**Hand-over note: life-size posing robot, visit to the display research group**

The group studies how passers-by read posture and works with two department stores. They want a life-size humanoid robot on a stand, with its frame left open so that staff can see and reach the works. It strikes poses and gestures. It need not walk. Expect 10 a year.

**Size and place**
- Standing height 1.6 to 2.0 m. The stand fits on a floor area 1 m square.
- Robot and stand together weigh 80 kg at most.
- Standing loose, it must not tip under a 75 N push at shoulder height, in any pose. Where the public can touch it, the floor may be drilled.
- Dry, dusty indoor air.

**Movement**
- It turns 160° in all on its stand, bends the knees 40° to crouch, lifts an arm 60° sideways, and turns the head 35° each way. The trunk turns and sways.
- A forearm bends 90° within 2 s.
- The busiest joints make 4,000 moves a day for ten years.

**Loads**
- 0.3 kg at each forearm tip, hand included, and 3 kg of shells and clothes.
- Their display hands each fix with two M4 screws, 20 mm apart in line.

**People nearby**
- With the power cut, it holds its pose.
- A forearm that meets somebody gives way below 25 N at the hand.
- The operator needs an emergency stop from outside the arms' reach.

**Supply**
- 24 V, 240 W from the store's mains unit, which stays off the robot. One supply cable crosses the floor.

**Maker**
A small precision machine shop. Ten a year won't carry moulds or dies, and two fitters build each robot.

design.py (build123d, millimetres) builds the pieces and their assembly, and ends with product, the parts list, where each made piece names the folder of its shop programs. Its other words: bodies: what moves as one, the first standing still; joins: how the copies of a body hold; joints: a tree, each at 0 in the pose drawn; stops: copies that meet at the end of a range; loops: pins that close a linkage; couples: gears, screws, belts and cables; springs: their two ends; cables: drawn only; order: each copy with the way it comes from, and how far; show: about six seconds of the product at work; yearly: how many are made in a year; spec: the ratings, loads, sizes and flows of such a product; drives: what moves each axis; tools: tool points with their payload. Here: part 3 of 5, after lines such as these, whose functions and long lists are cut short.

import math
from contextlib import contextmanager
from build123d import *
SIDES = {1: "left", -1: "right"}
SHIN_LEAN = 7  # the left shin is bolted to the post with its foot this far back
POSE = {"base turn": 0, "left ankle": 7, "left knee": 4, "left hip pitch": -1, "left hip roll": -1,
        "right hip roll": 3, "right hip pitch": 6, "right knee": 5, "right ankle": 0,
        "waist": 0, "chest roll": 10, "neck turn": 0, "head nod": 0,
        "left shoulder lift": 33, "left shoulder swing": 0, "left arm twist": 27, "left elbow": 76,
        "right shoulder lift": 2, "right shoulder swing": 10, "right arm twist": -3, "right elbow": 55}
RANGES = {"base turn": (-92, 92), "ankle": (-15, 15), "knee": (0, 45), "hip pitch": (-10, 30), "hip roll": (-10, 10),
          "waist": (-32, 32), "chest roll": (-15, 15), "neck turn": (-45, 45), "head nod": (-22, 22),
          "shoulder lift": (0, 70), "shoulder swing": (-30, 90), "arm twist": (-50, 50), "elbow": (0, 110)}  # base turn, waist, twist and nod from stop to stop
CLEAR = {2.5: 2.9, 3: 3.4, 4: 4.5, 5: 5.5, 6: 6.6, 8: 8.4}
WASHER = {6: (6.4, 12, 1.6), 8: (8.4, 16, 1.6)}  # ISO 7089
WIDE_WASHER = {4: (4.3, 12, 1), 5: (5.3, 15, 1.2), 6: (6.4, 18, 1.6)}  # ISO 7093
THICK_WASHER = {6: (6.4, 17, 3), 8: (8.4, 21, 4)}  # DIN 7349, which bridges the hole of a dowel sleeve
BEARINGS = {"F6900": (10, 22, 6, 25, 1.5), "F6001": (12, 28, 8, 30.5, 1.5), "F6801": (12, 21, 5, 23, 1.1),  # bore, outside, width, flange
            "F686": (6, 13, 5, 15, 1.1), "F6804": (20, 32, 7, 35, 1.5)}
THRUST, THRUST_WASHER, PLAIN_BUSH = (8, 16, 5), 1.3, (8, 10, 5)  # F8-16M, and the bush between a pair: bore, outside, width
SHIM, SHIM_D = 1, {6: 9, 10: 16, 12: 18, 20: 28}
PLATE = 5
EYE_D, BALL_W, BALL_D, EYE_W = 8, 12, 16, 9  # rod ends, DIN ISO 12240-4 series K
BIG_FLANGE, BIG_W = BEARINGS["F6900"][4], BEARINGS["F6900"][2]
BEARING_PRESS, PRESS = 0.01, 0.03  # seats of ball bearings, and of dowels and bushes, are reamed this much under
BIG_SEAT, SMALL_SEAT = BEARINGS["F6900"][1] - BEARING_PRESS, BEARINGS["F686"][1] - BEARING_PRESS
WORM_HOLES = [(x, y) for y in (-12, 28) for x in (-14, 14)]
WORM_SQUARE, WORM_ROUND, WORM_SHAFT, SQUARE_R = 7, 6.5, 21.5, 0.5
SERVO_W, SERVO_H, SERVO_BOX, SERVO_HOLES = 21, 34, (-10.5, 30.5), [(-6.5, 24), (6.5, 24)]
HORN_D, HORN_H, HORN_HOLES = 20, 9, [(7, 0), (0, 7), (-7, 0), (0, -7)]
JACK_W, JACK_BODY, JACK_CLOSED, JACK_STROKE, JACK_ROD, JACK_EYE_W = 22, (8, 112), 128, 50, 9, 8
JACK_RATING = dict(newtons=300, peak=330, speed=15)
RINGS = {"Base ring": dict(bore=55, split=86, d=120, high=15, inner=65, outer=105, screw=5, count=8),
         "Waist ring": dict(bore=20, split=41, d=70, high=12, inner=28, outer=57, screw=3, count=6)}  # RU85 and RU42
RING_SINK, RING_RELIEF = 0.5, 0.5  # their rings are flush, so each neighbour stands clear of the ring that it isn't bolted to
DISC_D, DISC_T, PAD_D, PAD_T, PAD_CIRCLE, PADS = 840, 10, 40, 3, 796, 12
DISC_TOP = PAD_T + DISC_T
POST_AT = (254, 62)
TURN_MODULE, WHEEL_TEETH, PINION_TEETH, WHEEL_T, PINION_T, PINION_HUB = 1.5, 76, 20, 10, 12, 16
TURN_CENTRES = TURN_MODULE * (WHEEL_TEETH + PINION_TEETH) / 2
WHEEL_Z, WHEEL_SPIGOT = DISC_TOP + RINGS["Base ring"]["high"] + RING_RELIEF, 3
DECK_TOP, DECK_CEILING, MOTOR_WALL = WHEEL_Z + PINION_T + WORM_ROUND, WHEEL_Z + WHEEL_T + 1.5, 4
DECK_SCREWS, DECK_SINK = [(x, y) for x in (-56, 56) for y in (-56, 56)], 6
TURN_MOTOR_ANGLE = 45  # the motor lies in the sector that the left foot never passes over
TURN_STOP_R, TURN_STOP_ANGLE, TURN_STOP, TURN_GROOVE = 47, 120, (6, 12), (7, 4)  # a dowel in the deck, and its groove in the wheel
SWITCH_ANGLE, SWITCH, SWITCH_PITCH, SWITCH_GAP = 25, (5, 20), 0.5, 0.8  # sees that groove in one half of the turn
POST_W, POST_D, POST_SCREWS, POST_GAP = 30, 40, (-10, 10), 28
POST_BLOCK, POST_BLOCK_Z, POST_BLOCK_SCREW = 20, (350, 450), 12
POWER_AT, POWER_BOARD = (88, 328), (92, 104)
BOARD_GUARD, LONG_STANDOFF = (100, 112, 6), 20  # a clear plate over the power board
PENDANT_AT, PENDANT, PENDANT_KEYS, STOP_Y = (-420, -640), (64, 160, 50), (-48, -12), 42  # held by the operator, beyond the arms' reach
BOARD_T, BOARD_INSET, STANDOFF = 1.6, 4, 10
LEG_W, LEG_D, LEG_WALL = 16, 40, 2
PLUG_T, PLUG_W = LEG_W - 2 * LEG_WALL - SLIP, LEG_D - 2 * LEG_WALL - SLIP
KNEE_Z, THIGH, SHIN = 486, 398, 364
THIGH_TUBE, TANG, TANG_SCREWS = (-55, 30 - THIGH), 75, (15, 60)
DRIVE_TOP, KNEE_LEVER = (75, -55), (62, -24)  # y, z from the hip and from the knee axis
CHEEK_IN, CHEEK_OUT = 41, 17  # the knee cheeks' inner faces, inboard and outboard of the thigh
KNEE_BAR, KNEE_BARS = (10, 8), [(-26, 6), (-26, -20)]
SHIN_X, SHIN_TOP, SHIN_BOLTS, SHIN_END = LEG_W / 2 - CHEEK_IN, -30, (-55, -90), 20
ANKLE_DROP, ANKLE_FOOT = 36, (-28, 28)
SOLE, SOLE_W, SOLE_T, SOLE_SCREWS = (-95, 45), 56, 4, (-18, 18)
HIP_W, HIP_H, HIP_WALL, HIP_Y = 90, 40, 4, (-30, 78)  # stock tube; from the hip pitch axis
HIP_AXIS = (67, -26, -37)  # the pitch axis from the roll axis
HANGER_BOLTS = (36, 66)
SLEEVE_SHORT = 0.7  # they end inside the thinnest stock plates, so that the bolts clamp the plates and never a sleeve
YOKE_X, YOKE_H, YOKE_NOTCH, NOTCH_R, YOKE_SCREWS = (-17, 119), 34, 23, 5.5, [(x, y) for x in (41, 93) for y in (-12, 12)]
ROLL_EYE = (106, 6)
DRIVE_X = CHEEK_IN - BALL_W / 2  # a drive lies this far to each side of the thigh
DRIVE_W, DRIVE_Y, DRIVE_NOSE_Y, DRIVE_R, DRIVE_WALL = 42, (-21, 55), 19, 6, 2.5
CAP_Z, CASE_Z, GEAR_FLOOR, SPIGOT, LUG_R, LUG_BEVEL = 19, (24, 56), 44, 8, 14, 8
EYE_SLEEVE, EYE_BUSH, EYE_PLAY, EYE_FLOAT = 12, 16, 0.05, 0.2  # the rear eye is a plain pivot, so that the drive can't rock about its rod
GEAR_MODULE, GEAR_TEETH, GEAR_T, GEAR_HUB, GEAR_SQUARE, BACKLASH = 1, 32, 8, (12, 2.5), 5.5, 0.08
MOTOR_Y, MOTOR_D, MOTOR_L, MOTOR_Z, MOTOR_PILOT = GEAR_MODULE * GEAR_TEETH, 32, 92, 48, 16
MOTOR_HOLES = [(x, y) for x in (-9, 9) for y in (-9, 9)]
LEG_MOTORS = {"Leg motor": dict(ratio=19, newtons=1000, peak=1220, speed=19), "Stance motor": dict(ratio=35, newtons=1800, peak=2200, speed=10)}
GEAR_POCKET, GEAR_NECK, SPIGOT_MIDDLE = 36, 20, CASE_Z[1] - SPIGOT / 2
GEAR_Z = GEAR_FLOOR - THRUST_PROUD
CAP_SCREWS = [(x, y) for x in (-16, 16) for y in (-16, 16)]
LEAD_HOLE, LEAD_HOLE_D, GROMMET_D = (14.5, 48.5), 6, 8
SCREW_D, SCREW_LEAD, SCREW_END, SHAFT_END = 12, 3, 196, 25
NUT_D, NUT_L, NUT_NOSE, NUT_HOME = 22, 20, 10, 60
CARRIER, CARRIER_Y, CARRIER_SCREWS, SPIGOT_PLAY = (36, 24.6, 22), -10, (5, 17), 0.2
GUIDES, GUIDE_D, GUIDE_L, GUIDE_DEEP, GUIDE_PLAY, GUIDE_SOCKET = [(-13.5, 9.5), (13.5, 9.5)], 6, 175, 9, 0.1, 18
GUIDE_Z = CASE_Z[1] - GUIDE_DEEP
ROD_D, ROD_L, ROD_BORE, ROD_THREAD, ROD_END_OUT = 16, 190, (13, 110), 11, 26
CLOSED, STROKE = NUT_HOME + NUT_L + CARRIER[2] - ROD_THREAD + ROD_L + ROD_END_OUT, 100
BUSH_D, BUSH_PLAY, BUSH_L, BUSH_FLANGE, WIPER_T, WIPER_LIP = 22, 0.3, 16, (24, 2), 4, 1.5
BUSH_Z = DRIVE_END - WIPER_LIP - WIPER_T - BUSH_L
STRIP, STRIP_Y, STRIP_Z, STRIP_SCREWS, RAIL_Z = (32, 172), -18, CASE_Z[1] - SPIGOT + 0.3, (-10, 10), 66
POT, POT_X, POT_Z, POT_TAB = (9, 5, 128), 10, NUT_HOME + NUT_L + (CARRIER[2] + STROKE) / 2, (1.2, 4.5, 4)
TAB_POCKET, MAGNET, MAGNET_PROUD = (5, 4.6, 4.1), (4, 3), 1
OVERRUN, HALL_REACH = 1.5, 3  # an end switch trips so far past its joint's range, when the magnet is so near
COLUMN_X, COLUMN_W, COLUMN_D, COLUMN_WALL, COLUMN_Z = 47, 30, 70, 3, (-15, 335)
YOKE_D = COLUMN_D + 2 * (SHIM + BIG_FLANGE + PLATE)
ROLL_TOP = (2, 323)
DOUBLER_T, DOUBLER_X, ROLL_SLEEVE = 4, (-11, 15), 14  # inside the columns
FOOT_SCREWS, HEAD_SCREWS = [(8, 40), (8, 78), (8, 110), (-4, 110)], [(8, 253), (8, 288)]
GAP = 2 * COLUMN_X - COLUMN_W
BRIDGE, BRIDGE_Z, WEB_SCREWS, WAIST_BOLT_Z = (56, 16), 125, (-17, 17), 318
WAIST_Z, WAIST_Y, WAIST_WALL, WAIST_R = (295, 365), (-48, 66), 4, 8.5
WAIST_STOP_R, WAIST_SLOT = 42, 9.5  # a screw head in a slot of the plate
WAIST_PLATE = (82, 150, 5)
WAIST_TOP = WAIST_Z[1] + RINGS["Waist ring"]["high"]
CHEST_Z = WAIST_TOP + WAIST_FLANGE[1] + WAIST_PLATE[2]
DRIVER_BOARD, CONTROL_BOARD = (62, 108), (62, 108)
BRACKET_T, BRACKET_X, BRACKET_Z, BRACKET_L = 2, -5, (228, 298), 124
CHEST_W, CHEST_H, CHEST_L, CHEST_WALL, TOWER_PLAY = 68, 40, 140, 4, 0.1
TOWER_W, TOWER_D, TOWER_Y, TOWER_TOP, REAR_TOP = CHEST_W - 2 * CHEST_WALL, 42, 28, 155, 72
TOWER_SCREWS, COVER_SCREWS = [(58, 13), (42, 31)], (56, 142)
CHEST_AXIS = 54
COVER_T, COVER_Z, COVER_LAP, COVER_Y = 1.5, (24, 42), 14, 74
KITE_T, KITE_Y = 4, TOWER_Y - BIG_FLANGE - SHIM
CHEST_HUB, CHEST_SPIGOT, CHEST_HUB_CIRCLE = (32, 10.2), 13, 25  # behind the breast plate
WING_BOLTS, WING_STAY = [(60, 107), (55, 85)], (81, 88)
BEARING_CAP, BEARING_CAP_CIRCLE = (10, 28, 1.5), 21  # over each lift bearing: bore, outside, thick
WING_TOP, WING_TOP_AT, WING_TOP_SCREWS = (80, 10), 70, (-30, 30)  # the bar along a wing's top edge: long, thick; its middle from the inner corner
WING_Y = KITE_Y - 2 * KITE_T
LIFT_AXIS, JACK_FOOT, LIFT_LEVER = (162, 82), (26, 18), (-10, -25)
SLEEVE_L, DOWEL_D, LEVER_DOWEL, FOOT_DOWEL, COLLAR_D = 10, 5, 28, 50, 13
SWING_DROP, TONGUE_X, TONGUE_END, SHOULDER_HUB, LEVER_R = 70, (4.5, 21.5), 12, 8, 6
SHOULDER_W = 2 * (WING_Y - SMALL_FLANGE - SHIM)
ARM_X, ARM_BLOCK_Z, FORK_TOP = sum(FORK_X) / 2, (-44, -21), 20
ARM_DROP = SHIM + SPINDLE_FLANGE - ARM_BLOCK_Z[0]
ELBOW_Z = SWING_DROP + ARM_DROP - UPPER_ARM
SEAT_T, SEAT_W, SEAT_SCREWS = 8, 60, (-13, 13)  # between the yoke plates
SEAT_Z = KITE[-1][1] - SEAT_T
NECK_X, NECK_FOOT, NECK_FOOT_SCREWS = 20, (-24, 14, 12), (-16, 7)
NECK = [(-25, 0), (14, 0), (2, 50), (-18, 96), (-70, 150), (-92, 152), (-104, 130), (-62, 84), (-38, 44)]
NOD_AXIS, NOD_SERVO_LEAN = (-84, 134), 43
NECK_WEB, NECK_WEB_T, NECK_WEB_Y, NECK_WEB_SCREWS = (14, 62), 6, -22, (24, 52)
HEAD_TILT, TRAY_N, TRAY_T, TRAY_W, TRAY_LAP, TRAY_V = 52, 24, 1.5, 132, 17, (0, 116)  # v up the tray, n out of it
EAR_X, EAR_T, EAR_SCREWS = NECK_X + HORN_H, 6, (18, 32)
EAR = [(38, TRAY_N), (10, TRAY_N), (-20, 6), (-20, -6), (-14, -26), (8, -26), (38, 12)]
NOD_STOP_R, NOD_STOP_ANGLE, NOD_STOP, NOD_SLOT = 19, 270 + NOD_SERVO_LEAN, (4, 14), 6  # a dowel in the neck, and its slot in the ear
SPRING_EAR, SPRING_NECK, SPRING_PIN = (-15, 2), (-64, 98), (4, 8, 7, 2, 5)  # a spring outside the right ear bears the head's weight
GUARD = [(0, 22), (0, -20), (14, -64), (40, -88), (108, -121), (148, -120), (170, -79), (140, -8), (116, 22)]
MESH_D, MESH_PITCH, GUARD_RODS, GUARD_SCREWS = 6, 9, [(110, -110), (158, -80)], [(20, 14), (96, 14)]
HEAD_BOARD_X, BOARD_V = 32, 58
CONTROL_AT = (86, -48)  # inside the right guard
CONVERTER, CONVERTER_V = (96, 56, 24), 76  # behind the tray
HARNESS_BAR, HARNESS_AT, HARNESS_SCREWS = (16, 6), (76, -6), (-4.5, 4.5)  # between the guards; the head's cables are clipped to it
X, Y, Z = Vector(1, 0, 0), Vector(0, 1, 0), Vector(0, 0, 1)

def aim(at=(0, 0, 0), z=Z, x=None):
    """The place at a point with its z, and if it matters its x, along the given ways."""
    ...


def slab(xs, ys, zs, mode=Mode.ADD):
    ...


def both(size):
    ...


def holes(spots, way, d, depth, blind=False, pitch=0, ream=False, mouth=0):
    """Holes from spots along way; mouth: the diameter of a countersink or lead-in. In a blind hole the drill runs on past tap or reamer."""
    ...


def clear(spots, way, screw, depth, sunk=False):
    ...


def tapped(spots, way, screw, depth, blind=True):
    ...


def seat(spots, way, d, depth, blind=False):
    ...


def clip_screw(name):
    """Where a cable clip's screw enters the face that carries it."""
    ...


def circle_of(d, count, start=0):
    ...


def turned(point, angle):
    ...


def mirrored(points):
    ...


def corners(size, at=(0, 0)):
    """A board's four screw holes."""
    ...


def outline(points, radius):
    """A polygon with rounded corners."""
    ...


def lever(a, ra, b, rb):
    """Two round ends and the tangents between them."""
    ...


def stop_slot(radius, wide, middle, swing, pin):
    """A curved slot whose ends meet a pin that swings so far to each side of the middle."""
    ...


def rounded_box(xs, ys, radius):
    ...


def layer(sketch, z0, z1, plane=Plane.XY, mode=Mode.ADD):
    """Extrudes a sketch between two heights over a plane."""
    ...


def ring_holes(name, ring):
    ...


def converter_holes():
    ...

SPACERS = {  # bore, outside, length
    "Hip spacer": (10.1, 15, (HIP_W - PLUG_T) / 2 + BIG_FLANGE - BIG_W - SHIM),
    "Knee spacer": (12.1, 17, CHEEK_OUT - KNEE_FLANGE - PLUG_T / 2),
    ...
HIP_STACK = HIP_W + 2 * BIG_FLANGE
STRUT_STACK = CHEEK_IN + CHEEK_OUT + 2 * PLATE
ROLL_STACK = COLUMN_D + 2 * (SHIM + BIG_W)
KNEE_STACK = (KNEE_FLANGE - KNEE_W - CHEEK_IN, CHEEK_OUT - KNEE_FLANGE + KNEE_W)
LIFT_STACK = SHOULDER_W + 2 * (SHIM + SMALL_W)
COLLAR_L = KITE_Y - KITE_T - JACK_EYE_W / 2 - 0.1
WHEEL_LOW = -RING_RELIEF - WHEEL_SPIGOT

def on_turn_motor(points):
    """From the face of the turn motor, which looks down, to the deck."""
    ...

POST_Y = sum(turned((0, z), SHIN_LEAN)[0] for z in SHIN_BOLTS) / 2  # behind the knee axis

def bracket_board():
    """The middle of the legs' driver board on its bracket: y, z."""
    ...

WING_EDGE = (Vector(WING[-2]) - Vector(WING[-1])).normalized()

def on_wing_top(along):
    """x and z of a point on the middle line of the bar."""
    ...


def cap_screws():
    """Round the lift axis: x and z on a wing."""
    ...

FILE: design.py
def nod_servo_holes():
    return [(NOD_AXIS[0] + y, NOD_AXIS[1] + z) for y, z in (turned(p, 180 + NOD_SERVO_LEAN) for p in SERVO_HOLES)]


def nod_stop():
    return tuple(Vector(NOD_AXIS) + Vector(turned((NOD_STOP_R, 0), NOD_STOP_ANGLE)))[:2]


def make_neck_plate():
    """The left one takes the nod's bearing and stop, the right one its servo and spring."""
    with BuildPart() as plate:
        layer(outline(NECK, 5), 0, PLATE)
        seat([(*NOD_AXIS, PLATE)], -Z, BIG_SEAT, PLATE)
        spots = nod_servo_holes() + [(y, NECK_FOOT[2] / 2) for y in NECK_FOOT_SCREWS] + [(NECK_WEB_Y, z) for z in NECK_WEB_SCREWS]
        clear([(y, z, PLATE) for y, z in spots], -Z, 3, PLATE)
        holes([(*nod_stop(), PLATE)], -Z, NOD_STOP[0] - PRESS, PLATE, ream=True)
        tapped([(*SPRING_NECK, PLATE)], -Z, 3, PLATE, blind=False)
    return plate.part


def make_neck_web():
    """Forked at the top; x across the neck, y up."""
    low, top = NECK_WEB
    with BuildPart() as web:
        layer(rounded_box(both(2 * NECK_X), (low, top), 0), *both(NECK_WEB_T))
        layer(lever((0, top - 20), 5, (0, top + 4), 11), *both(NECK_WEB_T), mode=Mode.SUBTRACT)
        for side in (-1, 1):
            tapped([(side * NECK_X, z, 0) for z in NECK_WEB_SCREWS], -X * side, 3, 7)
        tapped([(clip_screw("neck").X, clip_screw("neck").Z, -NECK_WEB_T / 2)], Z, 4, NECK_WEB_T, blind=False)
    return web.part


def make_head_ear():
    """About the nod axis: x up the tray, y out of it."""
    with BuildPart() as ear:
        layer(outline(EAR, 3), 0, EAR_T)
        layer(stop_slot(NOD_STOP_R, NOD_SLOT, NOD_STOP_ANGLE - HEAD_TILT, RANGES["head nod"][1], NOD_STOP[0]), 0, EAR_T, mode=Mode.SUBTRACT)
        tapped([(*SPRING_EAR, EAR_T)], -Z, 3, EAR_T, blind=False)
        tapped([(0, 0, EAR_T)], -Z, 4, EAR_T, blind=False)
        clear([(x, y, EAR_T) for x, y in HORN_HOLES], -Z, 3, EAR_T)
        tapped([(v, TRAY_N, EAR_T / 2) for v in EAR_SCREWS], -Y, 3, 8)
    return ear.part


def make_harness_bar():
    """x across the head, y up the tray."""
    wide, t = HARNESS_BAR
    with BuildPart() as bar:
        slab(both(TRAY_W), both(wide), both(t))
        tapped([(clip_screw("head").X, 0, -t / 2)], Z, 4, t, blind=False)
        for side in (-1, 1):
            tapped([(side * TRAY_W / 2, v, 0) for v in HARNESS_SCREWS], -X * side, 3, 8)
    return bar.part


def harness_screws():
    return [(HARNESS_AT[0] + v, HARNESS_AT[1]) for v in HARNESS_SCREWS]


def guard_screws():
    return GUARD_RODS + GUARD_SCREWS + harness_screws() + corners(CONTROL_BOARD[::-1], CONTROL_AT)


def mesh_holes():
    """The perforation of a guard: a staggered grid that keeps clear of its rim and of the screws."""
    rim = [(Vector(a), (Vector(b) - Vector(a)).normalized()) for a, b in zip(GUARD, GUARD[1:] + GUARD[:1])]
    grid = [((i + k % 2 / 2) * MESH_PITCH, k * MESH_PITCH * math.sin(math.pi / 3)) for i in range(-2, 20) for k in range(-16, 3)]
    return [p for p in grid if all(way.cross(Vector(p) - a).Z > MESH_D for a, way in rim) and all(math.dist(p, at) > 8 for at in guard_screws())]


def make_head_guard():
    """x up the tray, y out of it."""
    with BuildPart() as guard:
        with BuildSketch() as sheet:
            add(outline(GUARD, 0))
            fillet([v for v in sheet.vertices() if v.Y < 0], 12)
        rounds = [(MESH_D, at) for at in mesh_holes()] + [(CLEAR[3], at) for at in guard_screws()]
        layer(Face(sheet.face().outer_wire(), [Wire.make_circle(d / 2, Plane(origin=at)) for d, at in rounds]), 0, TRAY_T)
    return guard.part


def tray_holes():
    ears = [(side * (EAR_X + EAR_T / 2), v) for side in SIDES for v in EAR_SCREWS]
    return ears, [(x, CONVERTER_V + v) for x, v in converter_holes()], [p for side in SIDES for p in corners(DRIVER_BOARD, (side * HEAD_BOARD_X, BOARD_V))]


def make_head_tray():
    """About the nod axis: y up the tray, z out of it. Its flanges carry the guards."""
    t, half, top = TRAY_T, TRAY_W / 2, TRAY_N + TRAY_T
    with BuildPart() as tray:
        with BuildSketch() as section:
            add(rounded_box((-half, half), (0, top), 2 * t))
            add(rounded_box((t - half, half - t), (0, TRAY_N), t), mode=Mode.SUBTRACT)
            add(rounded_box(both(2 * TRAY_W), (-1, top - TRAY_LAP), 0), mode=Mode.SUBTRACT)
        layer(section.sketch, -TRAY_V[1], -TRAY_V[0], Plane.XZ)
        clear([(x, v, top) for spots in tray_holes() for x, v in spots], -Z, 3, t)
        for side in (-1, 1):
            clear([(side * half, v, n) for v, n in GUARD_SCREWS], -X * side, 3, t)
    return tray.part


# ================================================================ laying out: every copy's place, body and step of assembly
PLACES, BODIES, JOINS, JOINTS, LOOPS, COUPLES, DRIVES, STOPS, SPRINGS, TOOLS, ORDER = {}, {"base": []}, [], [], [], [], [], [], [], [], []
OPEN_STEPS = [ORDER]
LINKS, LEVERS, TRAVELS = {}, {}, {}


def numbers(vector):
    return [round(v, 5) for v in vector]


@contextmanager
def bench(name):
    """What is put inside this block is built aside, as a group."""
    OPEN_STEPS.append([])
    yield "@" + name
    ORDER.append({"group": name, "steps": OPEN_STEPS.pop()})


class Link:
    """A frame on a body; points and ways are given in it."""

    def __init__(self, body, frame):
        self.body, self.frame = body, frame
        BODIES.setdefault(body, [])

    def point(self, at=(0, 0, 0)):
        return numbers((self.frame * Pos(Vector(at))).position)

    def way(self, way):
        return numbers(Plane(self.frame).from_local_coords(Vector(way)) - self.frame.position)

    def shifted(self, place, body=None):
        return Link(body or self.body, self.frame * place)

    def copy(self, piece, at=(0, 0, 0), z=Z, x=X, body=None):
        x = Vector(x) if abs(Vector(x).dot(Vector(z))) < 1e-6 else None
        PLACES.setdefault(piece, []).append(self.frame * aim(at, z, x))
        name = f"{piece}-{len(PLACES[piece])}"
        BODIES.setdefault(body or self.body, []).append(name)
        return name

    def step(self, names, come=None, travel=60, then=None):
        step = {"put": names}
        if then:
            step["path"] = [self.way(Vector(come) * travel), *map(self.way, then)]
        elif come:
            step.update({"from": self.way(come), "travel": travel})
        OPEN_STEPS[-1].append(step)

    def put(self, piece, at=(0, 0, 0), z=Z, x=X, come=None, travel=60, then=None):
        name = self.copy(piece, at, z, x)
        self.step([name], come, travel, then)
        return name

    def screws(self, kind, d, length, spots, out):
        """Screws whose heads bear at the spots and point along out."""
        names = [self.copy(f"{kind} screw M{d:g}x{length}", p, out) for p in spots]
        self.step(names, out, length + 4)
        return names

    def parts(self, piece, spots, out, travel=12):
        """Nuts, washers, shims and spacers that stand on the spots."""
        names = [self.copy(piece, p, out) for p in spots]
        self.step(names, out, travel)
        return names

    def unit(self, fixed, moving, body, at, z, x=X, come=None, travel=60, then=None, turn=0):
        """The two halves of a bought unit; the second moves with another body."""
        spun = Vector(x).rotate(Axis((0, 0, 0), z), turn)
        names = [self.copy(fixed, at, z, x), self.copy(moving, at, z, spun, body)]
        self.step(names, come, travel, then)
        return names

    def bearing(self, size, housing, body, at, out, then=None):
        """A flanged bearing, pressed in from out; its inner ring turns with the other body."""
        rings = self.unit(f"Bearing {size} outer", f"Bearing {size} inner", body, at, out, come=out, travel=8, then=then)
        JOINS.append([rings[0], housing, "press"])
        return rings

    def hinge(self, name, body, at, axis, offset=(0, 0, 0)):
        """The next link, turned to the pose."""
        low, high = RANGES[name.removeprefix("left ").removeprefix("right ")]
        JOINTS.append({"name": name, "type": "hinge", "on": self.body, "moves": body, "at": self.point(at), "axis": self.way(axis), "range": [low - POSE[name], high - POSE[name]]})
        LINKS[body] = self.shifted(Pos(Vector(at)) * Location((0, 0, 0), axis, POSE[name]) * Pos(Vector(offset)), body)
        return LINKS[body]

    def joint(self, name, body, at, axis, kind="hinge", **more):
        """A joint that follows the others."""
        JOINTS.append({"name": name, "type": kind, "on": self.body, "moves": body, "at": self.point(at), "axis": self.way(axis), **more})


def drive(joint, by, rated, peak, speed):
    DRIVES.append({"joint": joint, "by": by, "rated": rated, "peak": peak, "speed": speed})


def linear_drive(joint, by, rating):
    """Its torque at the shortest lever of the range, its speed at the longest."""
    torque = lambda newtons: round(newtons * min(LEVERS[joint]) / 1000, 1)
    drive(joint, by, torque(rating["newtons"]), torque(rating["peak"]), round(math.degrees(rating["speed"] / max(LEVERS[joint]))))

def strut(name, joint, parent, foot, child, head, across, closed, stroke):
    """A linear drive that turns a joint between two pins: its case swings on the first, its rod on the second."""
    a, b = Vector(parent.point(foot)), Vector(child.point(head))
    length, at, (low, high) = (b - a).length, Vector(JOINT[joint]["at"]), JOINT[joint]["range"]
    axis = Axis(at, Vector(JOINT[joint]["axis"]) * (1 if JOINT[joint]["moves"] == child.body else -1))
    heads = [at + (b - at).rotate(axis, angle) for angle in range(low, high + 1)]
    LEVERS[joint] = [abs((end - at).cross((end - a).normalized()).dot(axis.direction)) for end in heads]
    TRAVELS[joint] = sorted((end - a).length - closed for end in (heads[0], heads[-1]))
    swings = [math.degrees(math.asin((b - a).normalized().cross((end - a).normalized()).dot(Vector(parent.way(across))))) for end in heads]
    case = LINKS[f"{name} case"] = Link(f"{name} case", aim(a, b - a, parent.way(across)))
    parent.joint(f"{name} pivot", case.body, foot, across, range=[math.floor(min(swings) - 0.5), math.ceil(max(swings) + 0.5)])
    case.joint(f"{name} stroke", f"{name} rod", (0, 0, length), Z, "slide", range=[round(closed - length, 2), round(closed + stroke - length, 2)])
    LOOPS.append({"between": [f"{name} rod", child.body], "at": numbers(b), "axis": parent.way(across)})
    return case, case.shifted(Pos(0, 0, length), f"{name} rod")


def end_switches(joint):
    """Where a leg drive's Hall switches sit along it: just outside the part of the stroke that its joint uses."""
    magnet, (low, high) = NUT_HOME + NUT_L + CARRIER[2] / 2, TRAVELS[f"left {joint}"]
    return (round(magnet + low - OVERRUN - HALL_REACH, 1), round(magnet + high + OVERRUN + HALL_REACH, 1))


def build_leg_drive(name, joint, parent, foot, child, head, across, piece="Leg motor"):
    """Motor, spur pair and lead screw in a case; it comes off as one by its two eyes and its plug."""
    case, tip = strut(name, joint, parent, foot, child, head, across, CLOSED, STROKE)
    stroke_range = JOINTS[-1]["range"]
    screw, rotor = case.shifted(Pos(), f"{name} screw"), case.shifted(Pos(0, MOTOR_Y) * Rot(Z=180 / GEAR_TEETH), f"{name} rotor")
    carrier = tip.shifted(Pos(0, 0, NUT_HOME + NUT_L - CLOSED))
    case.joint(screw.body, screw.body, (0, 0, GEAR_Z), Z)
    case.joint(rotor.body, rotor.body, (0, MOTOR_Y, GEAR_Z), Z)
    middle = (case.frame.inverse() * carrier.frame).position.Z + CARRIER[2] / 2
    with bench(f"{name} cap") as cap_group:
        cap = case.put("Drive cap")
        JOINS.append([case.put("Eye bush", ((EYE_FLOAT - BALL_W) / 2, 0, 0), X, Y, X, 20), cap, "press"])
        case.step([case.copy("Eye sleeve", (-BALL_W / 2, 0, 0), X, Y, parent.body)], X, 20)
    with bench(f"{name} sensors") as sensors:
        strip = case.put(f"{name.split()[1].title()} sensor strip", (0, STRIP_Y, STRIP_Z + STRIP[1] / 2), Y, X)
        pot = case.copy("Stroke potentiometer", (POT_X, STRIP_Y + BOARD_T, POT_Z))
        slider = case.copy("Potentiometer slider", (POT_X, STRIP_Y + BOARD_T, middle), body=f"{name} slider")
        case.step([pot, slider], Y, 20)
        JOINS.append([pot, strip, "solder"])
    # The slider runs in its own track; its tab lies in a slot of the carrier, which pushes it along and leaves it free sideways
    track = STRIP_Y + BOARD_T + POT[1]
    case.joint(f"{name} slider", f"{name} slider", (POT_X, track - 1, middle), Z, "slide", range=stroke_range)
    LOOPS.append({"between": [tip.body, f"{name} slider"], "type": "slot", "at": case.point((POT_X, track + POT_TAB[1] - 1.5, middle)), "axis": case.way(Y), "along": case.way(X)})
    with bench(f"{name} cover") as cover_group:
        cover = case.put("Drive cover")
        case.put("Rod wiper", (0, 0, BUSH_Z + BUSH_L), come=-Z, travel=210)
        JOINS.append([case.put("Guide bush", (0, 0, BUSH_Z), come=-Z, travel=200), cover, "glue"])
    with bench(name) as group:
        housing = case.put("Gear case")
        web = GEAR_Z + THRUST[2]
        JOINS.append([case.put("Plain bush", (0, 0, web), come=-Z, travel=30), housing, "press"])
        for z, way in ((web + PLAIN_BUSH[2], Z), (web, -Z)):
            case.unit("Thrust bearing race", "Thrust bearing washer", screw.body, (0, 0, z), way, come=way, travel=25)
        motor = [case.copy(piece, (0, MOTOR_Y, 0)), rotor.copy(f"{piece} shaft")]
        case.step(motor, Z, 40)
        case.screws("Button", 3, 10, [(x, y + MOTOR_Y, GEAR_FLOOR) for x, y in MOTOR_HOLES], -Z)
        pair = [carrier.copy("Lead nut"), screw.copy("Lead screw")]
        case.step(pair, Z, 40)
        gears = []
        for shaft in (screw, rotor):
            gears.append(shaft.put("Drive gear", (0, 0, GEAR_Z - GEAR_HUB[1] - GEAR_T), come=-Z, travel=25))
            shaft.parts("Lock nut M5", [(0, 0, GEAR_Z - GEAR_HUB[1] - GEAR_T)], -Z)
        case.step([cap_group], -Z, 20)
        case.screws("Button", 4, 16, [(x, y, CAP_Z) for x, y in CAP_SCREWS], -Z)
        JOINS.append([case.put("Grommet", (*LEAD_HOLE, CAP_Z), come=-Z, travel=40), cap, "press"])
        JOINS.append([case.put("Blanking plug", (0, MOTOR_Y, CAP_Z), come=-Z, travel=10), cap, "press"])
        block = carrier.put("Nut carrier", come=Z, travel=130)
        # The nut is run down the screw, and the carrier lines up the guide rods while their compound sets
        JOINS.extend([rod, housing, "glue"] for rod in case.parts("Guide rod", [(x, y, GUIDE_Z) for x, y in GUIDES], Z, GUIDE_L))
        JOINS.append([carrier.put("Magnet", (-POT_X, CARRIER_Y - MAGNET_PROUD, CARRIER[2] / 2), Y, come=-Y, travel=10), block, "glue"])
        carrier.put("Push rod", (0, 0, CARRIER[2] - ROD_THREAD), come=Z, travel=120)
        carrier.screws("Set", 4, 10, [(ROD_D / 2 + 10, 0, z) for z in CARRIER_SCREWS], X)
        case.step([sensors], -Y, 20)
        case.screws("Button", 3, 8, [(x, STRIP_Y, SPIGOT_MIDDLE) for x in STRIP_SCREWS], -Y)
        case.step([cover_group], Z, 300)
        for side in (-1, 1):
            case.screws("Button", 3, 8, [(side * DRIVE_W / 2, 0, SPIGOT_MIDDLE)], X * side)
        tip.parts("Thin nut M8", [(0, 0, -ROD_END_OUT)], Z)
        tip.unit("Rod end", "Rod end ball", child.body, (0, 0, 0), X, Z, Z, 25)
    COUPLES.append({"follows": screw.body, "drive": f"{name} stroke", "ratio": -360 / SCREW_LEAD, "between": pair[::-1], "unit": True})
    COUPLES.append({"follows": rotor.body, "drive": screw.body, "ratio": -1, "between": gears[::-1]})
    linear_drive(joint, motor, LEG_MOTORS[piece])
    return group


def pin_ends(link, axis, stack, screw, length, at=(0, 0, 0)):
    """A screw in each end of a pin clamps the inner rings and what lies between them."""
    for end in (axis, -axis):
        face = Vector(at) + end * (stack / 2)
        if screw == 6:
            link.parts("Washer M6", [face], end)
        link.screws("Button", screw, length, [face + end * (WASHER[6][2] * (screw == 6))], end)


def end_screw(link, at, out, d, length):
    """A screw with a wide washer in the end of a pin or shaft."""
    link.parts(f"Wide washer M{d}", [at], out)
    link.screws("Button", d, length, [Vector(at) + out * WIDE_WASHER[d][2]], out)


def bolt(link, kind, d, length, head, out, grip):
    """A screw and its lock nut."""
    name = link.screws(kind, d, length, head, out)
    link.parts(f"Lock nut M{d}" if d > 3 else "Nut M3", [Vector(p) - out * grip for p in head], -out, length - grip + 1)
    return name


def sleeve_bolt(link, kind, d, length, spots, out, grip):
    """A screw through a dowel sleeve; thick washers under head and nut clamp the plates round it."""
    t = THICK_WASHER[d][2]
    link.parts(f"Thick washer M{d}", spots, out)
    link.screws(kind, d, length, [Vector(p) + out * t for p in spots], out)
    for piece, deep in ((f"Thick washer M{d}", grip), (f"Lock nut M{d}", grip + t)):
        link.parts(piece, [Vector(p) - out * deep for p in spots], -out, length - t - deep + 1)


def fit_standoffs(link, size, sheet=None, travel=7):
    """The link's z = 0 is the face that they stand on; in sheet they take nuts."""
    link.parts("Standoff", [(x, y, 0) for x, y in corners(size)], Z)
    if sheet:
        link.parts("Nut M3", [(x, y, -sheet) for x, y in corners(size)], -Z, travel)


def fit_board(link, piece, size):
    link.put(piece, (0, 0, STANDOFF), come=Z, travel=20)
    link.screws("Button", 3, 6, [(x, y, STANDOFF + BOARD_T) for x, y in corners(size)], Z)


# ---------------------------------------------------------------- the skeleton, from the base out
base = LINKS["base"] = Link("base", Pos())
stand = base.shifted(Pos(*POST_AT))
pendant = base.shifted(Pos(*PENDANT_AT) * Rot(Z=135))
post = stand.hinge("base turn", "post", (0, 0, 0), Z)
shin, thigh, hip, foot = {}, {}, {}, {}
shin[1] = post.shifted(Pos(-CHEEK_OUT - PLATE - POST_W / 2, -POST_Y, KNEE_Z) * Rot(X=SHIN_LEAN))
thigh[1] = shin[1].hinge("left knee", "left thigh", (0, 0, 0), -X, (0, 0, THIGH))
hip[1] = thigh[1].hinge("left hip pitch", "left hip", (0, 0, 0), X)
trunk = hip[1].hinge("left hip roll", "trunk", -Vector(HIP_AXIS), Y, (-COLUMN_X, 0, 0))
hip[-1] = trunk.hinge("right hip roll", "right hip", (-COLUMN_X, 0, 0), Y, (-HIP_AXIS[0], *HIP_AXIS[1:]))
thigh[-1] = hip[-1].hinge("right hip pitch", "right thigh", (0, 0, 0), -X)
shin[-1] = thigh[-1].hinge("right knee", "right shin", (0, 0, -THIGH), X)
chest = trunk.hinge("waist", "chest", (0, 0, CHEST_Z), Z)
yoke = chest.hinge("chest roll", "yoke", (0, 0, CHEST_AXIS), Y)
neck = yoke.hinge("neck turn", "neck", (0, 0, SEAT_Z + HORN_H), Z)
head = neck.hinge("head nod", "head", (0, *NOD_AXIS), X).shifted(Rot(X=HEAD_TILT))
shoulder, arm_head, arm, forearm = {}, {}, {}, {}
for s, side in SIDES.items():
    foot[s] = shin[s].hinge(f"{side} ankle", f"{side} foot", (s * SHIN_X, 0, -SHIN), -X)
    shoulder[s] = yoke.hinge(f"{side} shoulder lift", f"{side} shoulder", (s * LIFT_AXIS[0], 0, LIFT_AXIS[1]), -Y * s)
    arm_head[s] = shoulder[s].hinge(f"{side} shoulder swing", f"{side} arm head", (0, 0, -SWING_DROP), -X)
    arm[s] = arm_head[s].hinge(f"{side} arm twist", f"{side} upper arm", (s * ARM_X, 0, -ARM_DROP), -Z * s)
    forearm[s] = arm[s].hinge(f"{side} elbow", f"{side} forearm", (0, 0, ELBOW_Z), -X)
JOINT = {joint["name"]: joint for joint in JOINTS}


def stop_ends(joint, between):
    STOPS.extend({"joint": joint, "at": at, "between": between} for at in JOINT[joint]["range"])


def build_base():
    disc = base.put("Base disc", (0, 0, PAD_T))
    for pad in base.parts("Floor pad", [(x, y, PAD_T) for x, y in circle_of(PAD_CIRCLE, PADS, 180 / PADS)], Z):
        JOINS.append([pad, disc, "glue"])
    ORDER[-1]["from"] = [0, 0, -1]
    size = RINGS["Base ring"]
    stand.unit("Base ring outer", "Base ring inner", "post", (0, 0, DISC_TOP), Z, come=Z)
    stand.screws("Cap", 5, 16, [(x, y, DISC_TOP + size["high"] - 5 - RING_SINK) for x, y in ring_holes("Base ring", "outer")], Z)
    with bench("post") as group:
        wheel = post.put("Turn wheel", (0, 0, WHEEL_Z))
        post.put("Post", (0, 0, WHEEL_Z + WHEEL_T), come=Z)
        post.screws("Sunk", 8, 35, [(0, y, WHEEL_Z + WHEEL_LOW) for y in POST_SCREWS], -Z)
    post.step([group], Z)
    post.screws("Cap", 5, 20, [(x, y, WHEEL_Z + WHEEL_T) for x, y in ring_holes("Base ring", "inner")], Z)
    motor_at, shaft_end = (TURN_CENTRES, 0, DECK_TOP), DECK_TOP - WORM_SHAFT
    pinion = stand.shifted(Pos(TURN_CENTRES, 0) * Rot(Z=180 / PINION_TEETH), "turn pinion")
    stand.joint("turn pinion", "turn pinion", motor_at, Z)
    with bench("deck") as group:
        deck = stand.put("Deck")
        dowel = stand.put("Turn stop", (*turned((TURN_STOP_R, 0), TURN_STOP_ANGLE), DECK_TOP - TURN_STOP[1]), come=Z, travel=20)
        JOINS.append([dowel, deck, "press"])
        motor = stand.unit("Worm gearmotor", "Worm gearmotor output", "turn pinion", motor_at, -Z, (*turned((1, 0), TURN_MOTOR_ANGLE), 0), Z, 30,
                           turn=TURN_MOTOR_ANGLE - 180 / PINION_TEETH)
        stand.screws("Sunk", 4, 12, [(x, y, DECK_TOP - MOTOR_WALL) for x, y in on_turn_motor(WORM_HOLES)], -Z)
        gear = pinion.put("Turn pinion", (0, 0, DECK_TOP - WORM_ROUND), -Z, come=-Z, travel=40)
        pinion.parts("Wide washer M4", [(0, 0, shaft_end)], -Z, 20)
        pinion.screws("Button", 4, 10, [(0, 0, shaft_end - WIDE_WASHER[4][2])], -Z)
    stand.step([group], Z, 480)
    stand.screws("Cap", 5, 35, [(x, y, DECK_TOP - DECK_SINK) for x, y in DECK_SCREWS], Z)
    stand.parts("Sector switch", [(*turned((TURN_STOP_R, 0), SWITCH_ANGLE), WHEEL_Z + WHEEL_T + SWITCH_GAP)], Z)
    post.put("Post block", ((POST_W + POST_BLOCK) / 2, 0, 0), come=X)
    post.screws("Cap", 6, 35, [(POST_W / 2 + POST_BLOCK, y, POST_BLOCK_Z[0] + POST_BLOCK_SCREW) for y in POST_SCREWS], X)
    plate = LINKS["power board"] = base.shifted(Pos(*POWER_AT, DISC_TOP))
    fit_standoffs(plate, POWER_BOARD)
    plate.put("Power board", (0, 0, STANDOFF), come=Z, travel=20)
    roof = STANDOFF + BOARD_T + LONG_STANDOFF
    plate.parts("Long standoff", [(x, y, STANDOFF + BOARD_T) for x, y in corners(POWER_BOARD)], Z)
    plate.put("Board guard", (0, 0, roof), come=Z, travel=20)
    plate.screws("Button", 3, 12, [(x, y, roof + BOARD_GUARD[2]) for x, y in corners(POWER_BOARD)], Z)
    COUPLES.append({"follows": "turn pinion", "drive": "base turn", "ratio": -WHEEL_TEETH / PINION_TEETH, "between": [gear, wheel]})
    stop_ends("base turn", [wheel, dowel])
    drive("base turn", motor, 28, 36, 18)


def build_leg(s):
    """Shin, thigh and hip block with both drives; they go on as one group. At each joint the pins go in first and line up the rest."""
    side, out = SIDES[s], X * s
    low, up, block = shin[s], thigh[s], hip[s]
    roll = block.shifted(Pos(-s * HIP_AXIS[0], -HIP_AXIS[1], -HIP_AXIS[2]))
    hip_drive = build_leg_drive(f"{side} hip drive", f"{side} hip pitch", block, (s * DRIVE_X, *DRIVE_TOP), up, (s * DRIVE_X, 0, -THIGH), X)
    knee_drive = build_leg_drive(f"{side} knee drive", f"{side} knee", up, (-s * DRIVE_X, *DRIVE_TOP), low, (-s * DRIVE_X, *KNEE_LEVER), X,
                                 "Stance motor" if s > 0 else "Leg motor")  # the left knee bears the whole figure
    with bench(f"{side} foot") as foot_group:
        ankle = foot[s].put("Ankle", z=X, x=Y)
        foot[s].put("Sole", (0, 0, -ANKLE_DROP - SOLE_T), come=-Z)
        foot[s].screws("Sunk", 4, 12, [(0, y, -ANKLE_DROP - SOLE_T) for y in SOLE_SCREWS], -Z)
    with bench(f"{side} shin") as shin_group:
        tube_name = low.put("Shin", (s * SHIN_X, 0, 0), x=out)
        low.parts("Shin spacer", [(s * (LEG_WALL - CHEEK_IN), 0, z) for z in SHIN_BOLTS], out, 30)
    cheeks = {}
    for face, x, which in ((s, CHEEK_OUT, "outer"), (-s, CHEEK_IN, "inner")):
        with bench(f"{side} {which} knee cheek") as cheeks[face]:
            cheek = low.put("Knee cheek", (face * x - PLATE * (face < 0), 0, 0), X, Y)
            low.bearing("F6001", cheek, up.body, (face * x, 0, 0), -X * face)
            if which == "outer":
                up.put("Knee pin", (0, 0, -THIGH), out, Y, out, 80)
                up.parts("Knee spacer", [(s * PLUG_T / 2, 0, -THIGH)], out)
                OPEN_STEPS[-1][-1].update({"from": up.way(-out), "travel": 70})
                low.put("Strut pin", (s * (CHEEK_OUT - CHEEK_IN) / 2, *KNEE_LEVER), X, Y, out, 80)
                end_screw(low, (s * (CHEEK_OUT + PLATE), *KNEE_LEVER), out, 4, 8)
                low.put("Strut spacer", (s * CHEEK_OUT, *KNEE_LEVER), -out, Y, -out, 70)
    with bench(f"{side} hip block") as block_group:
        case = block.put("Hip block")
        channel = roll.put("Hip yoke", x=out, come=Z)
        bolt(roll, "Button", 5, 16, [(s * x, y, PLATE - YOKE_H / 2) for x, y in YOKE_SCREWS], Z, PLATE + HIP_WALL)
        for face in (1, -1):
            roll.bearing("F6900", channel, "trunk", (0, face * (YOKE_D / 2 - PLATE), 0), -Y * face)
    with bench(f"{side} leg") as group:
        bone = up.put("Thigh", x=out)
        JOINS.append([up.put("Thigh head", z=X, x=Y, come=Z, travel=TANG + 10), bone, "glue"])
        JOINS.append([up.put("Thigh foot", (0, 0, -THIGH), X, Y, -Z, TANG + 10), bone, "glue"])
        up.screws("Button", 5, 12, [(-s * LEG_W / 2, 0, z) for step in TANG_SCREWS for z in (THIGH_TUBE[0] - step, THIGH_TUBE[1] + step)], -out)
        up.put("Drive stud", (0, *DRIVE_TOP), -out, Y, -out, 20)
        end_screw(up, (s * PLUG_T / 2, *DRIVE_TOP), out, 6, 12)
        low.step([cheeks[s]], out, 70)
        up.parts("Long knee spacer", [(-s * PLUG_T / 2, 0, -THIGH)], -out, 50)
        up.step([knee_drive], -out, 80)
        end_screw(up, (-s * (DRIVE_X + BALL_W / 2), *DRIVE_TOP), -out, 5, 12)
        low.step([cheeks[-s]], -out, 20)
        end_screw(up, (s * KNEE_STACK[0], 0, -THIGH), -out, 6, 12)
        end_screw(low, (-s * (CHEEK_IN + PLATE), *KNEE_LEVER), -out, 4, 8)
        low.step([low.copy("Knee bar", (s * (CHEEK_OUT - CHEEK_IN) / 2, y, z)) for y, z in KNEE_BARS], -Y, 30)
        low.step([shin_group], -Z, 90)
        sleeves = [low.copy("Post sleeve" if s > 0 else "Shin sleeve", (-s * (CHEEK_IN + PLATE - SLEEVE_SHORT), 0, z), out) for z in SHIN_BOLTS]
        low.step(sleeves, out, 85)
        for face, x in ((s, CHEEK_OUT), (-s, CHEEK_IN)):
            low.screws("Button", 4, 12, [(face * (x + PLATE), y, z) for y, z in KNEE_BARS], X * face)
        if s < 0:
            sleeve_bolt(low, "Button", 8, 90, [(s * (CHEEK_OUT + PLATE), 0, z) for z in SHIN_BOLTS], out, STRUT_STACK)
        low.step([foot_group], -Z, 60)
        bolt(low, "Button", 6, 25, [(s * SHIN_X + LEG_W / 2, 0, -SHIN)], X, LEG_W)
        up.step([block_group], Z, 60)
        up.put("Hip pin", z=X, x=Y, come=out, travel=100)
        for face in (1, -1):
            up.parts("Hip spacer", [(face * PLUG_T / 2, 0, 0)], X * face, 50)
            up.parts("Shim 10", [(face * (HIP_STACK / 2 - BIG_W - SHIM), 0, 0)], X * face)  # chosen to suit the tube's width
            block.bearing("F6900", case, up.body, (face * HIP_W / 2, 0, 0), X * face)
        pin_ends(up, X, HIP_STACK, 6, 12)
        up.step([hip_drive], out, 80)
        up.screws("Button", 5, 10, [(s * (DRIVE_X + BALL_W / 2), 0, -THIGH)], out)
        block.put("Hanger spacer", (s * HIP_W / 2, *DRIVE_TOP), -out, come=Y, travel=40)
        block.put("Drive hanger", (s * HIP_W / 2 - PLATE * (s < 0), 0, 0), X, Y, out)
        block.parts("Hanger sleeve", [(s * (HIP_W / 2 - HIP_WALL + SLEEVE_SHORT / 2), y, 0) for y in HANGER_BOLTS], out)
        sleeve_bolt(block, "Button", 6, 25, [(s * (HIP_W / 2 + PLATE), y, 0) for y in HANGER_BOLTS], out, PLATE + HIP_WALL)
        for piece, x in (("Washer M8", DRIVE_X - BALL_W / 2), ("Lock nut M8", DRIVE_X - BALL_W / 2 - WASHER[8][2])):
            block.put(piece, (s * x, *DRIVE_TOP), -out, come=-out, travel=2, then=[Y * 40])
        block.screws("Button", 8, 35, [(s * (HIP_W / 2 + PLATE), *DRIVE_TOP)], out)
    JOINT[f"{side} ankle"]["holds_by"] = [ankle, tube_name]  # its bolt squeezes the tube's walls onto the ankle
    stop_ends(f"{side} ankle", [ankle, tube_name])
    return group, roll


def build_trunk():
    face_y, inside = COLUMN_D / 2, COLUMN_D / 2 - COLUMN_WALL
    with bench("waist") as waist:
        trunk.put("Waist case")
        top = WAIST_Z[1]
        motor = trunk.unit("Worm gearmotor", "Worm gearmotor output", "chest", (0, 0, top - RING_RELIEF - WAIST_WALL), Z, X, -Z, 22, [Y * 100], POSE["waist"])
        trunk.screws("Sunk", 4, 12, [(x, y, top - RING_RELIEF * (k < 2)) for k, (x, y) in enumerate(WORM_HOLES)], Z)
        trunk.unit("Waist ring outer", "Waist ring inner", "chest", (0, 0, top), Z, X, Z, 30, turn=POSE["waist"])
        chest.put("Waist hub", (0, 0, WAIST_TOP - CHEST_Z), come=Z, travel=30)
        trunk.screws("Cap", 3, 12, [(x, y, WAIST_TOP - 3 - RING_SINK) for x, y in ring_holes("Waist ring", "outer")], Z)
        trunk.parts("Waist stop", [(0, -WAIST_STOP_R, top)], Z)
        sleeve = SPACERS["Waist stop"][2]
        stop, = bolt(trunk, "Cap", 5, 25, [(0, -WAIST_STOP_R, top + sleeve)], Z, sleeve + RING_RELIEF + WAIST_WALL)
    stop_ends("waist", ["Waist plate-1", stop])
    drive("waist", motor, 8, 10, 30)
    with bench("trunk") as group:
        trunk.put("Column bridge", (0, 0, BRIDGE_Z))
        for s in SIDES:
            column, web = trunk.shifted(Pos(s * COLUMN_X, 0, 0)), s * (COLUMN_WALL - COLUMN_W / 2)
            channel = column.put("Column", x=X * s, come=X * s)
            column.screws("Button", 5, 12, [(web, y, BRIDGE_Z) for y in WEB_SCREWS], X * s)
            for piece, spots in (("Foot doubler", FOOT_SCREWS), ("Head doubler", HEAD_SCREWS)):
                for face in (-1, 1):
                    column.put(piece, (0, face * (inside - DOUBLER_T / 2) + s * DOUBLER_T / 2, 0), -Y * s, X * s, X * s, 40)
                if piece == "Foot doubler":  # the sleeve lines them up before they are screwed, and gives the roll pin one bore
                    JOINS.append([column.put("Roll sleeve", (0, -SPACERS["Roll sleeve"][2] / 2, 0), Y, come=-Y, travel=80), channel, "glue"])
                for face in (-1, 1):
                    carries_board = (s, face, piece) == (1, 1, "Head doubler")
                    if carries_board:
                        column.put("Board bracket", (0, face_y, 0), come=Y)
                    column.screws("Button", 4, 10 if carries_board else 8, [(s * x, face * (face_y + BRACKET_T * carries_board), z) for x, z in spots], Y * face)
        trunk.step([waist], Z, 80)
        for s in SIDES:
            bolt(trunk, "Button", 5, 14, [(s * (GAP / 2 + COLUMN_WALL), y, WAIST_BOLT_Z) for y in WEB_SCREWS], X * s, COLUMN_WALL + WAIST_WALL)
        y, z = bracket_board()
        plate = LINKS["leg board"] = trunk.shifted(aim((COLUMN_X + BRACKET_X, face_y + y, z), -X, Z))
        fit_standoffs(plate, DRIVER_BOARD, BRACKET_T)
        fit_board(plate, "Driver board", DRIVER_BOARD)
    return group


def join_hip(s, roll):
    """Pins a leg to its column and hangs the roll drive between them."""
    column = trunk.shifted(Pos(s * COLUMN_X, 0, 0))
    column.put("Roll pin", z=Y, come=-Y, travel=100)
    pin_ends(column, Y, ROLL_STACK, 6, 12)
    eye, top = (s * ROLL_EYE[0], 0, ROLL_EYE[1]), (s * ROLL_TOP[0], 0, ROLL_TOP[1])
    roll.step([build_leg_drive(f"{SIDES[s]} roll drive", f"{SIDES[s]} hip roll", roll, eye, column, top, Y * s)], X * s, 150)
    for link, (x, _, z), piece, wide, kind, length in ((roll, eye, "Yoke spacer", YOKE_D, "Cap", 100), (column, top, "Column spacer", COLUMN_D, "Button", 80)):
        for face in (-1, 1):
            link.put(piece, (x, face * BALL_W / 2, z), Y * face, come=X * s, travel=40)
        bolt(link, kind, 8, length, [(x, -wide / 2, z)], -Y, wide)


def build_yoke():
    inner = KITE_Y - KITE_T
    with bench("neck seat") as seat_group:
        block = yoke.put("Neck seat", (0, 0, SEAT_Z))
        yoke.bearing("F6804", block, "neck", (0, 0, SEAT_Z + SEAT_T - BEARINGS["F6804"][4]), Z)
        servo = yoke.unit("Head servo", "Head servo horn", "neck", (0, 0, SEAT_Z), Z, -Y, -Z, 20, turn=POSE["neck turn"])
        yoke.screws("Sunk", 3, 14, [(y, x, SEAT_Z + SEAT_T) for x, y in SERVO_HOLES], Z)
    drive("neck turn", servo, 1.5, 3, 60)
    wings = {}
    for s, side in SIDES.items():
        plates = {}
        for face in (-1, 1):
            with bench(f"{side} wing {face + 2}") as plates[face]:
                wing = yoke.put("Wing", (0, face * (WING_Y + KITE_T / 2) + s * KITE_T / 2, 0), -Y * s, X * s)
                yoke.bearing("F686", wing, shoulder[s].body, (s * LIFT_AXIS[0], face * WING_Y, LIFT_AXIS[1]), -Y * face)
        joint = shoulder[s]
        case, rod = strut(f"{side} lift drive", f"{side} shoulder lift", yoke, (s * JACK_FOOT[0], 0, JACK_FOOT[1]), joint, (s * LIFT_LEVER[0], 0, LIFT_LEVER[1]),
                          Y * s, JACK_CLOSED, JACK_STROKE)
        with bench(f"{side} shoulder") as shoulder_group:
            bracket = joint.put("Shoulder", z=-Y * s, x=X * s)
            jack = [case.copy("Lift actuator"), rod.copy("Lift actuator rod")]
            rod.step(jack, -Z, 30)
            JOINS.append([joint.put("Lever dowel", (s * LIFT_LEVER[0], -LEVER_DOWEL / 2, LIFT_LEVER[1]), Y, come=-Y, travel=35), bracket, "press"])
        linear_drive(f"{side} shoulder lift", jack, JACK_RATING)
        with bench(f"{side} wing") as wings[s]:
            yoke.step([plates[-1]])
            yoke.step([yoke.copy("Wing stay", (s * x, 0, z), Y) for x, z in WING_BOLTS + [WING_STAY]], Y, 20)
            x, z = on_wing_top(0)
            yoke.put("Wing top", (s * x, 0, z), (-s * WING_EDGE.Y, 0, WING_EDGE.X), (WING_EDGE.X, 0, s * WING_EDGE.Y), Y, 20)
            joint.parts("Shim 6", [(0, -SHOULDER_W / 2 - SHIM, 0)], Y, 40)
            yoke.step([shoulder_group], Y, 40)
            joint.parts("Shim 6", [(0, SHOULDER_W / 2, 0)], Y)
            yoke.step([plates[1]], Y, 20)
            joint.put("Lift pin", z=Y, come=-Y, travel=50)
            pin_ends(joint, Y, LIFT_STACK, 4, 8)
            for face in (-1, 1):
                yoke.screws("Button", 4, 12, [(s * x, face * inner, z) for x, z in map(on_wing_top, WING_TOP_SCREWS)], Y * face)
                yoke.screws("Button", 5, 12, [(s * WING_STAY[0], face * inner, WING_STAY[1])], Y * face)
                yoke.put("Bearing cap", (s * LIFT_AXIS[0], face * inner, LIFT_AXIS[1]), Y * face, X * s, Y * face, 10)
                yoke.screws("Button", 3, 5, [(s * x, face * (inner + BEARING_CAP[2]), z) for x, z in cap_screws()], Y * face)
    with bench("yoke") as group:
        yoke.put("Breast plate", (0, -inner, 0), -Y)
        yoke.parts("Chest hub", [(0, -inner, 0)], Y)
        yoke.screws("Sunk", 4, 12, [(x, -KITE_Y, z) for x, z in circle_of(CHEST_HUB_CIRCLE, 4, 45)], -Y)
        for part in (*wings.values(), seat_group):
            yoke.step([part], Y, 50)
        yoke.put("Back plate", (0, inner, 0), Y, -X, Y, 20)
        for face, kind in ((-1, "Sunk"), (1, "Button")):
            yoke.screws(kind, 5, 16, [(x, face * KITE_Y, z) for x, z in mirrored(WING_BOLTS)], Y * face)
            yoke.screws("Button", 3, 10, [(x, face * KITE_Y, SEAT_Z + SEAT_T / 2 - 1) for x in SEAT_SCREWS], Y * face)
        for s in SIDES:
            eye, out = Vector(s * JACK_FOOT[0], 0, JACK_FOOT[1]), Vector(s, 0, -0.5).normalized()
            for face in (-1, 1):
                yoke.put("Actuator collar", eye + Y * face * (inner - COLLAR_L), Y * face, out, -Z, 50)
            yoke.put("Foot dowel", eye - Y * FOOT_DOWEL / 2, Y, come=Y, travel=55)
            yoke.screws("Set", 3, 4, [eye + Y * face * (inner - COLLAR_L / 2) + out * (DOWEL_D / 2 + 4) for face in (-1, 1)], out)
    return group


def build_chest():
    chest.put("Waist plate", (0, 0, -WAIST_PLATE[2]), come=Z, travel=20)
    chest.put("Chest base", come=Z)
    chest.screws("Cap", 3, 18, [(x, y, CHEST_WALL) for x, y in ring_holes("Waist ring", "inner")], Z)
    with bench("chest tower") as front:
        tower = chest.put("Chest tower")
        chest.bearing("F6900", tower, "yoke", (0, -TOWER_Y, CHEST_AXIS), Y)
        motor = chest.unit("Worm gearmotor", "Worm gearmotor output", "yoke", (0, -TOWER_Y - PLATE, CHEST_AXIS), Y, -X, -Y, 50, turn=POSE["chest roll"])
        chest.screws("Sunk", 4, 12, [(x, -TOWER_Y, CHEST_AXIS + z) for x, z in WORM_HOLES], Y)
    with bench("rear tower") as rear:
        tower = chest.put("Rear tower", x=-X)
        chest.bearing("F6900", tower, "yoke", (0, TOWER_Y, CHEST_AXIS), -Y)
    drive("chest roll", motor, 8, 10, 30)
    yoke_group = build_yoke()
    for end, group in ((-1, front), (1, rear)):
        if end > 0:
            yoke.step([yoke_group], Y, 30, [Z * 80])
            hub_face = KITE_T - KITE_Y + CHEST_HUB[1]
            yoke.put("Wide washer M4", (0, hub_face, 0), Y, come=Y, travel=2, then=[X * 60])
            yoke.screws("Button", 4, 10, [(0, hub_face + WIDE_WASHER[4][2], 0)], Y)  # through the back plate's hole
            yoke.put("Chest sleeve", (0, KITE_Y - KITE_T, 0), Y, come=Y, travel=20)
            yoke.parts("Shim 10", [(0, KITE_Y, 0)], Y)
        chest.step([group], Y * end, 60)
        for s in SIDES:
            chest.screws("Button", 4, 8, [(s * CHEST_W / 2, end * y, z) for y, z in TOWER_SCREWS], X * s)
    end_screw(yoke, (0, KITE_Y + SHIM + BIG_W, 0), Y, 4, 20)
    yoke.put("Wide washer M4", (0, KITE_Y - KITE_T, 0), -Y, come=-Y, travel=9, then=[X * 60])
    yoke.put("Lock nut M4", (0, KITE_Y - KITE_T - 1, 0), -Y, come=-Y, travel=8, then=[X * 60])
    chest.put("Chest cover", come=-Y, travel=30)
    for s in SIDES:
        chest.screws("Button", 3, 6, [(s * (TOWER_W / 2 + COVER_T), COVER_LAP - COVER_Y - 5, z) for z in COVER_SCREWS], X * s)
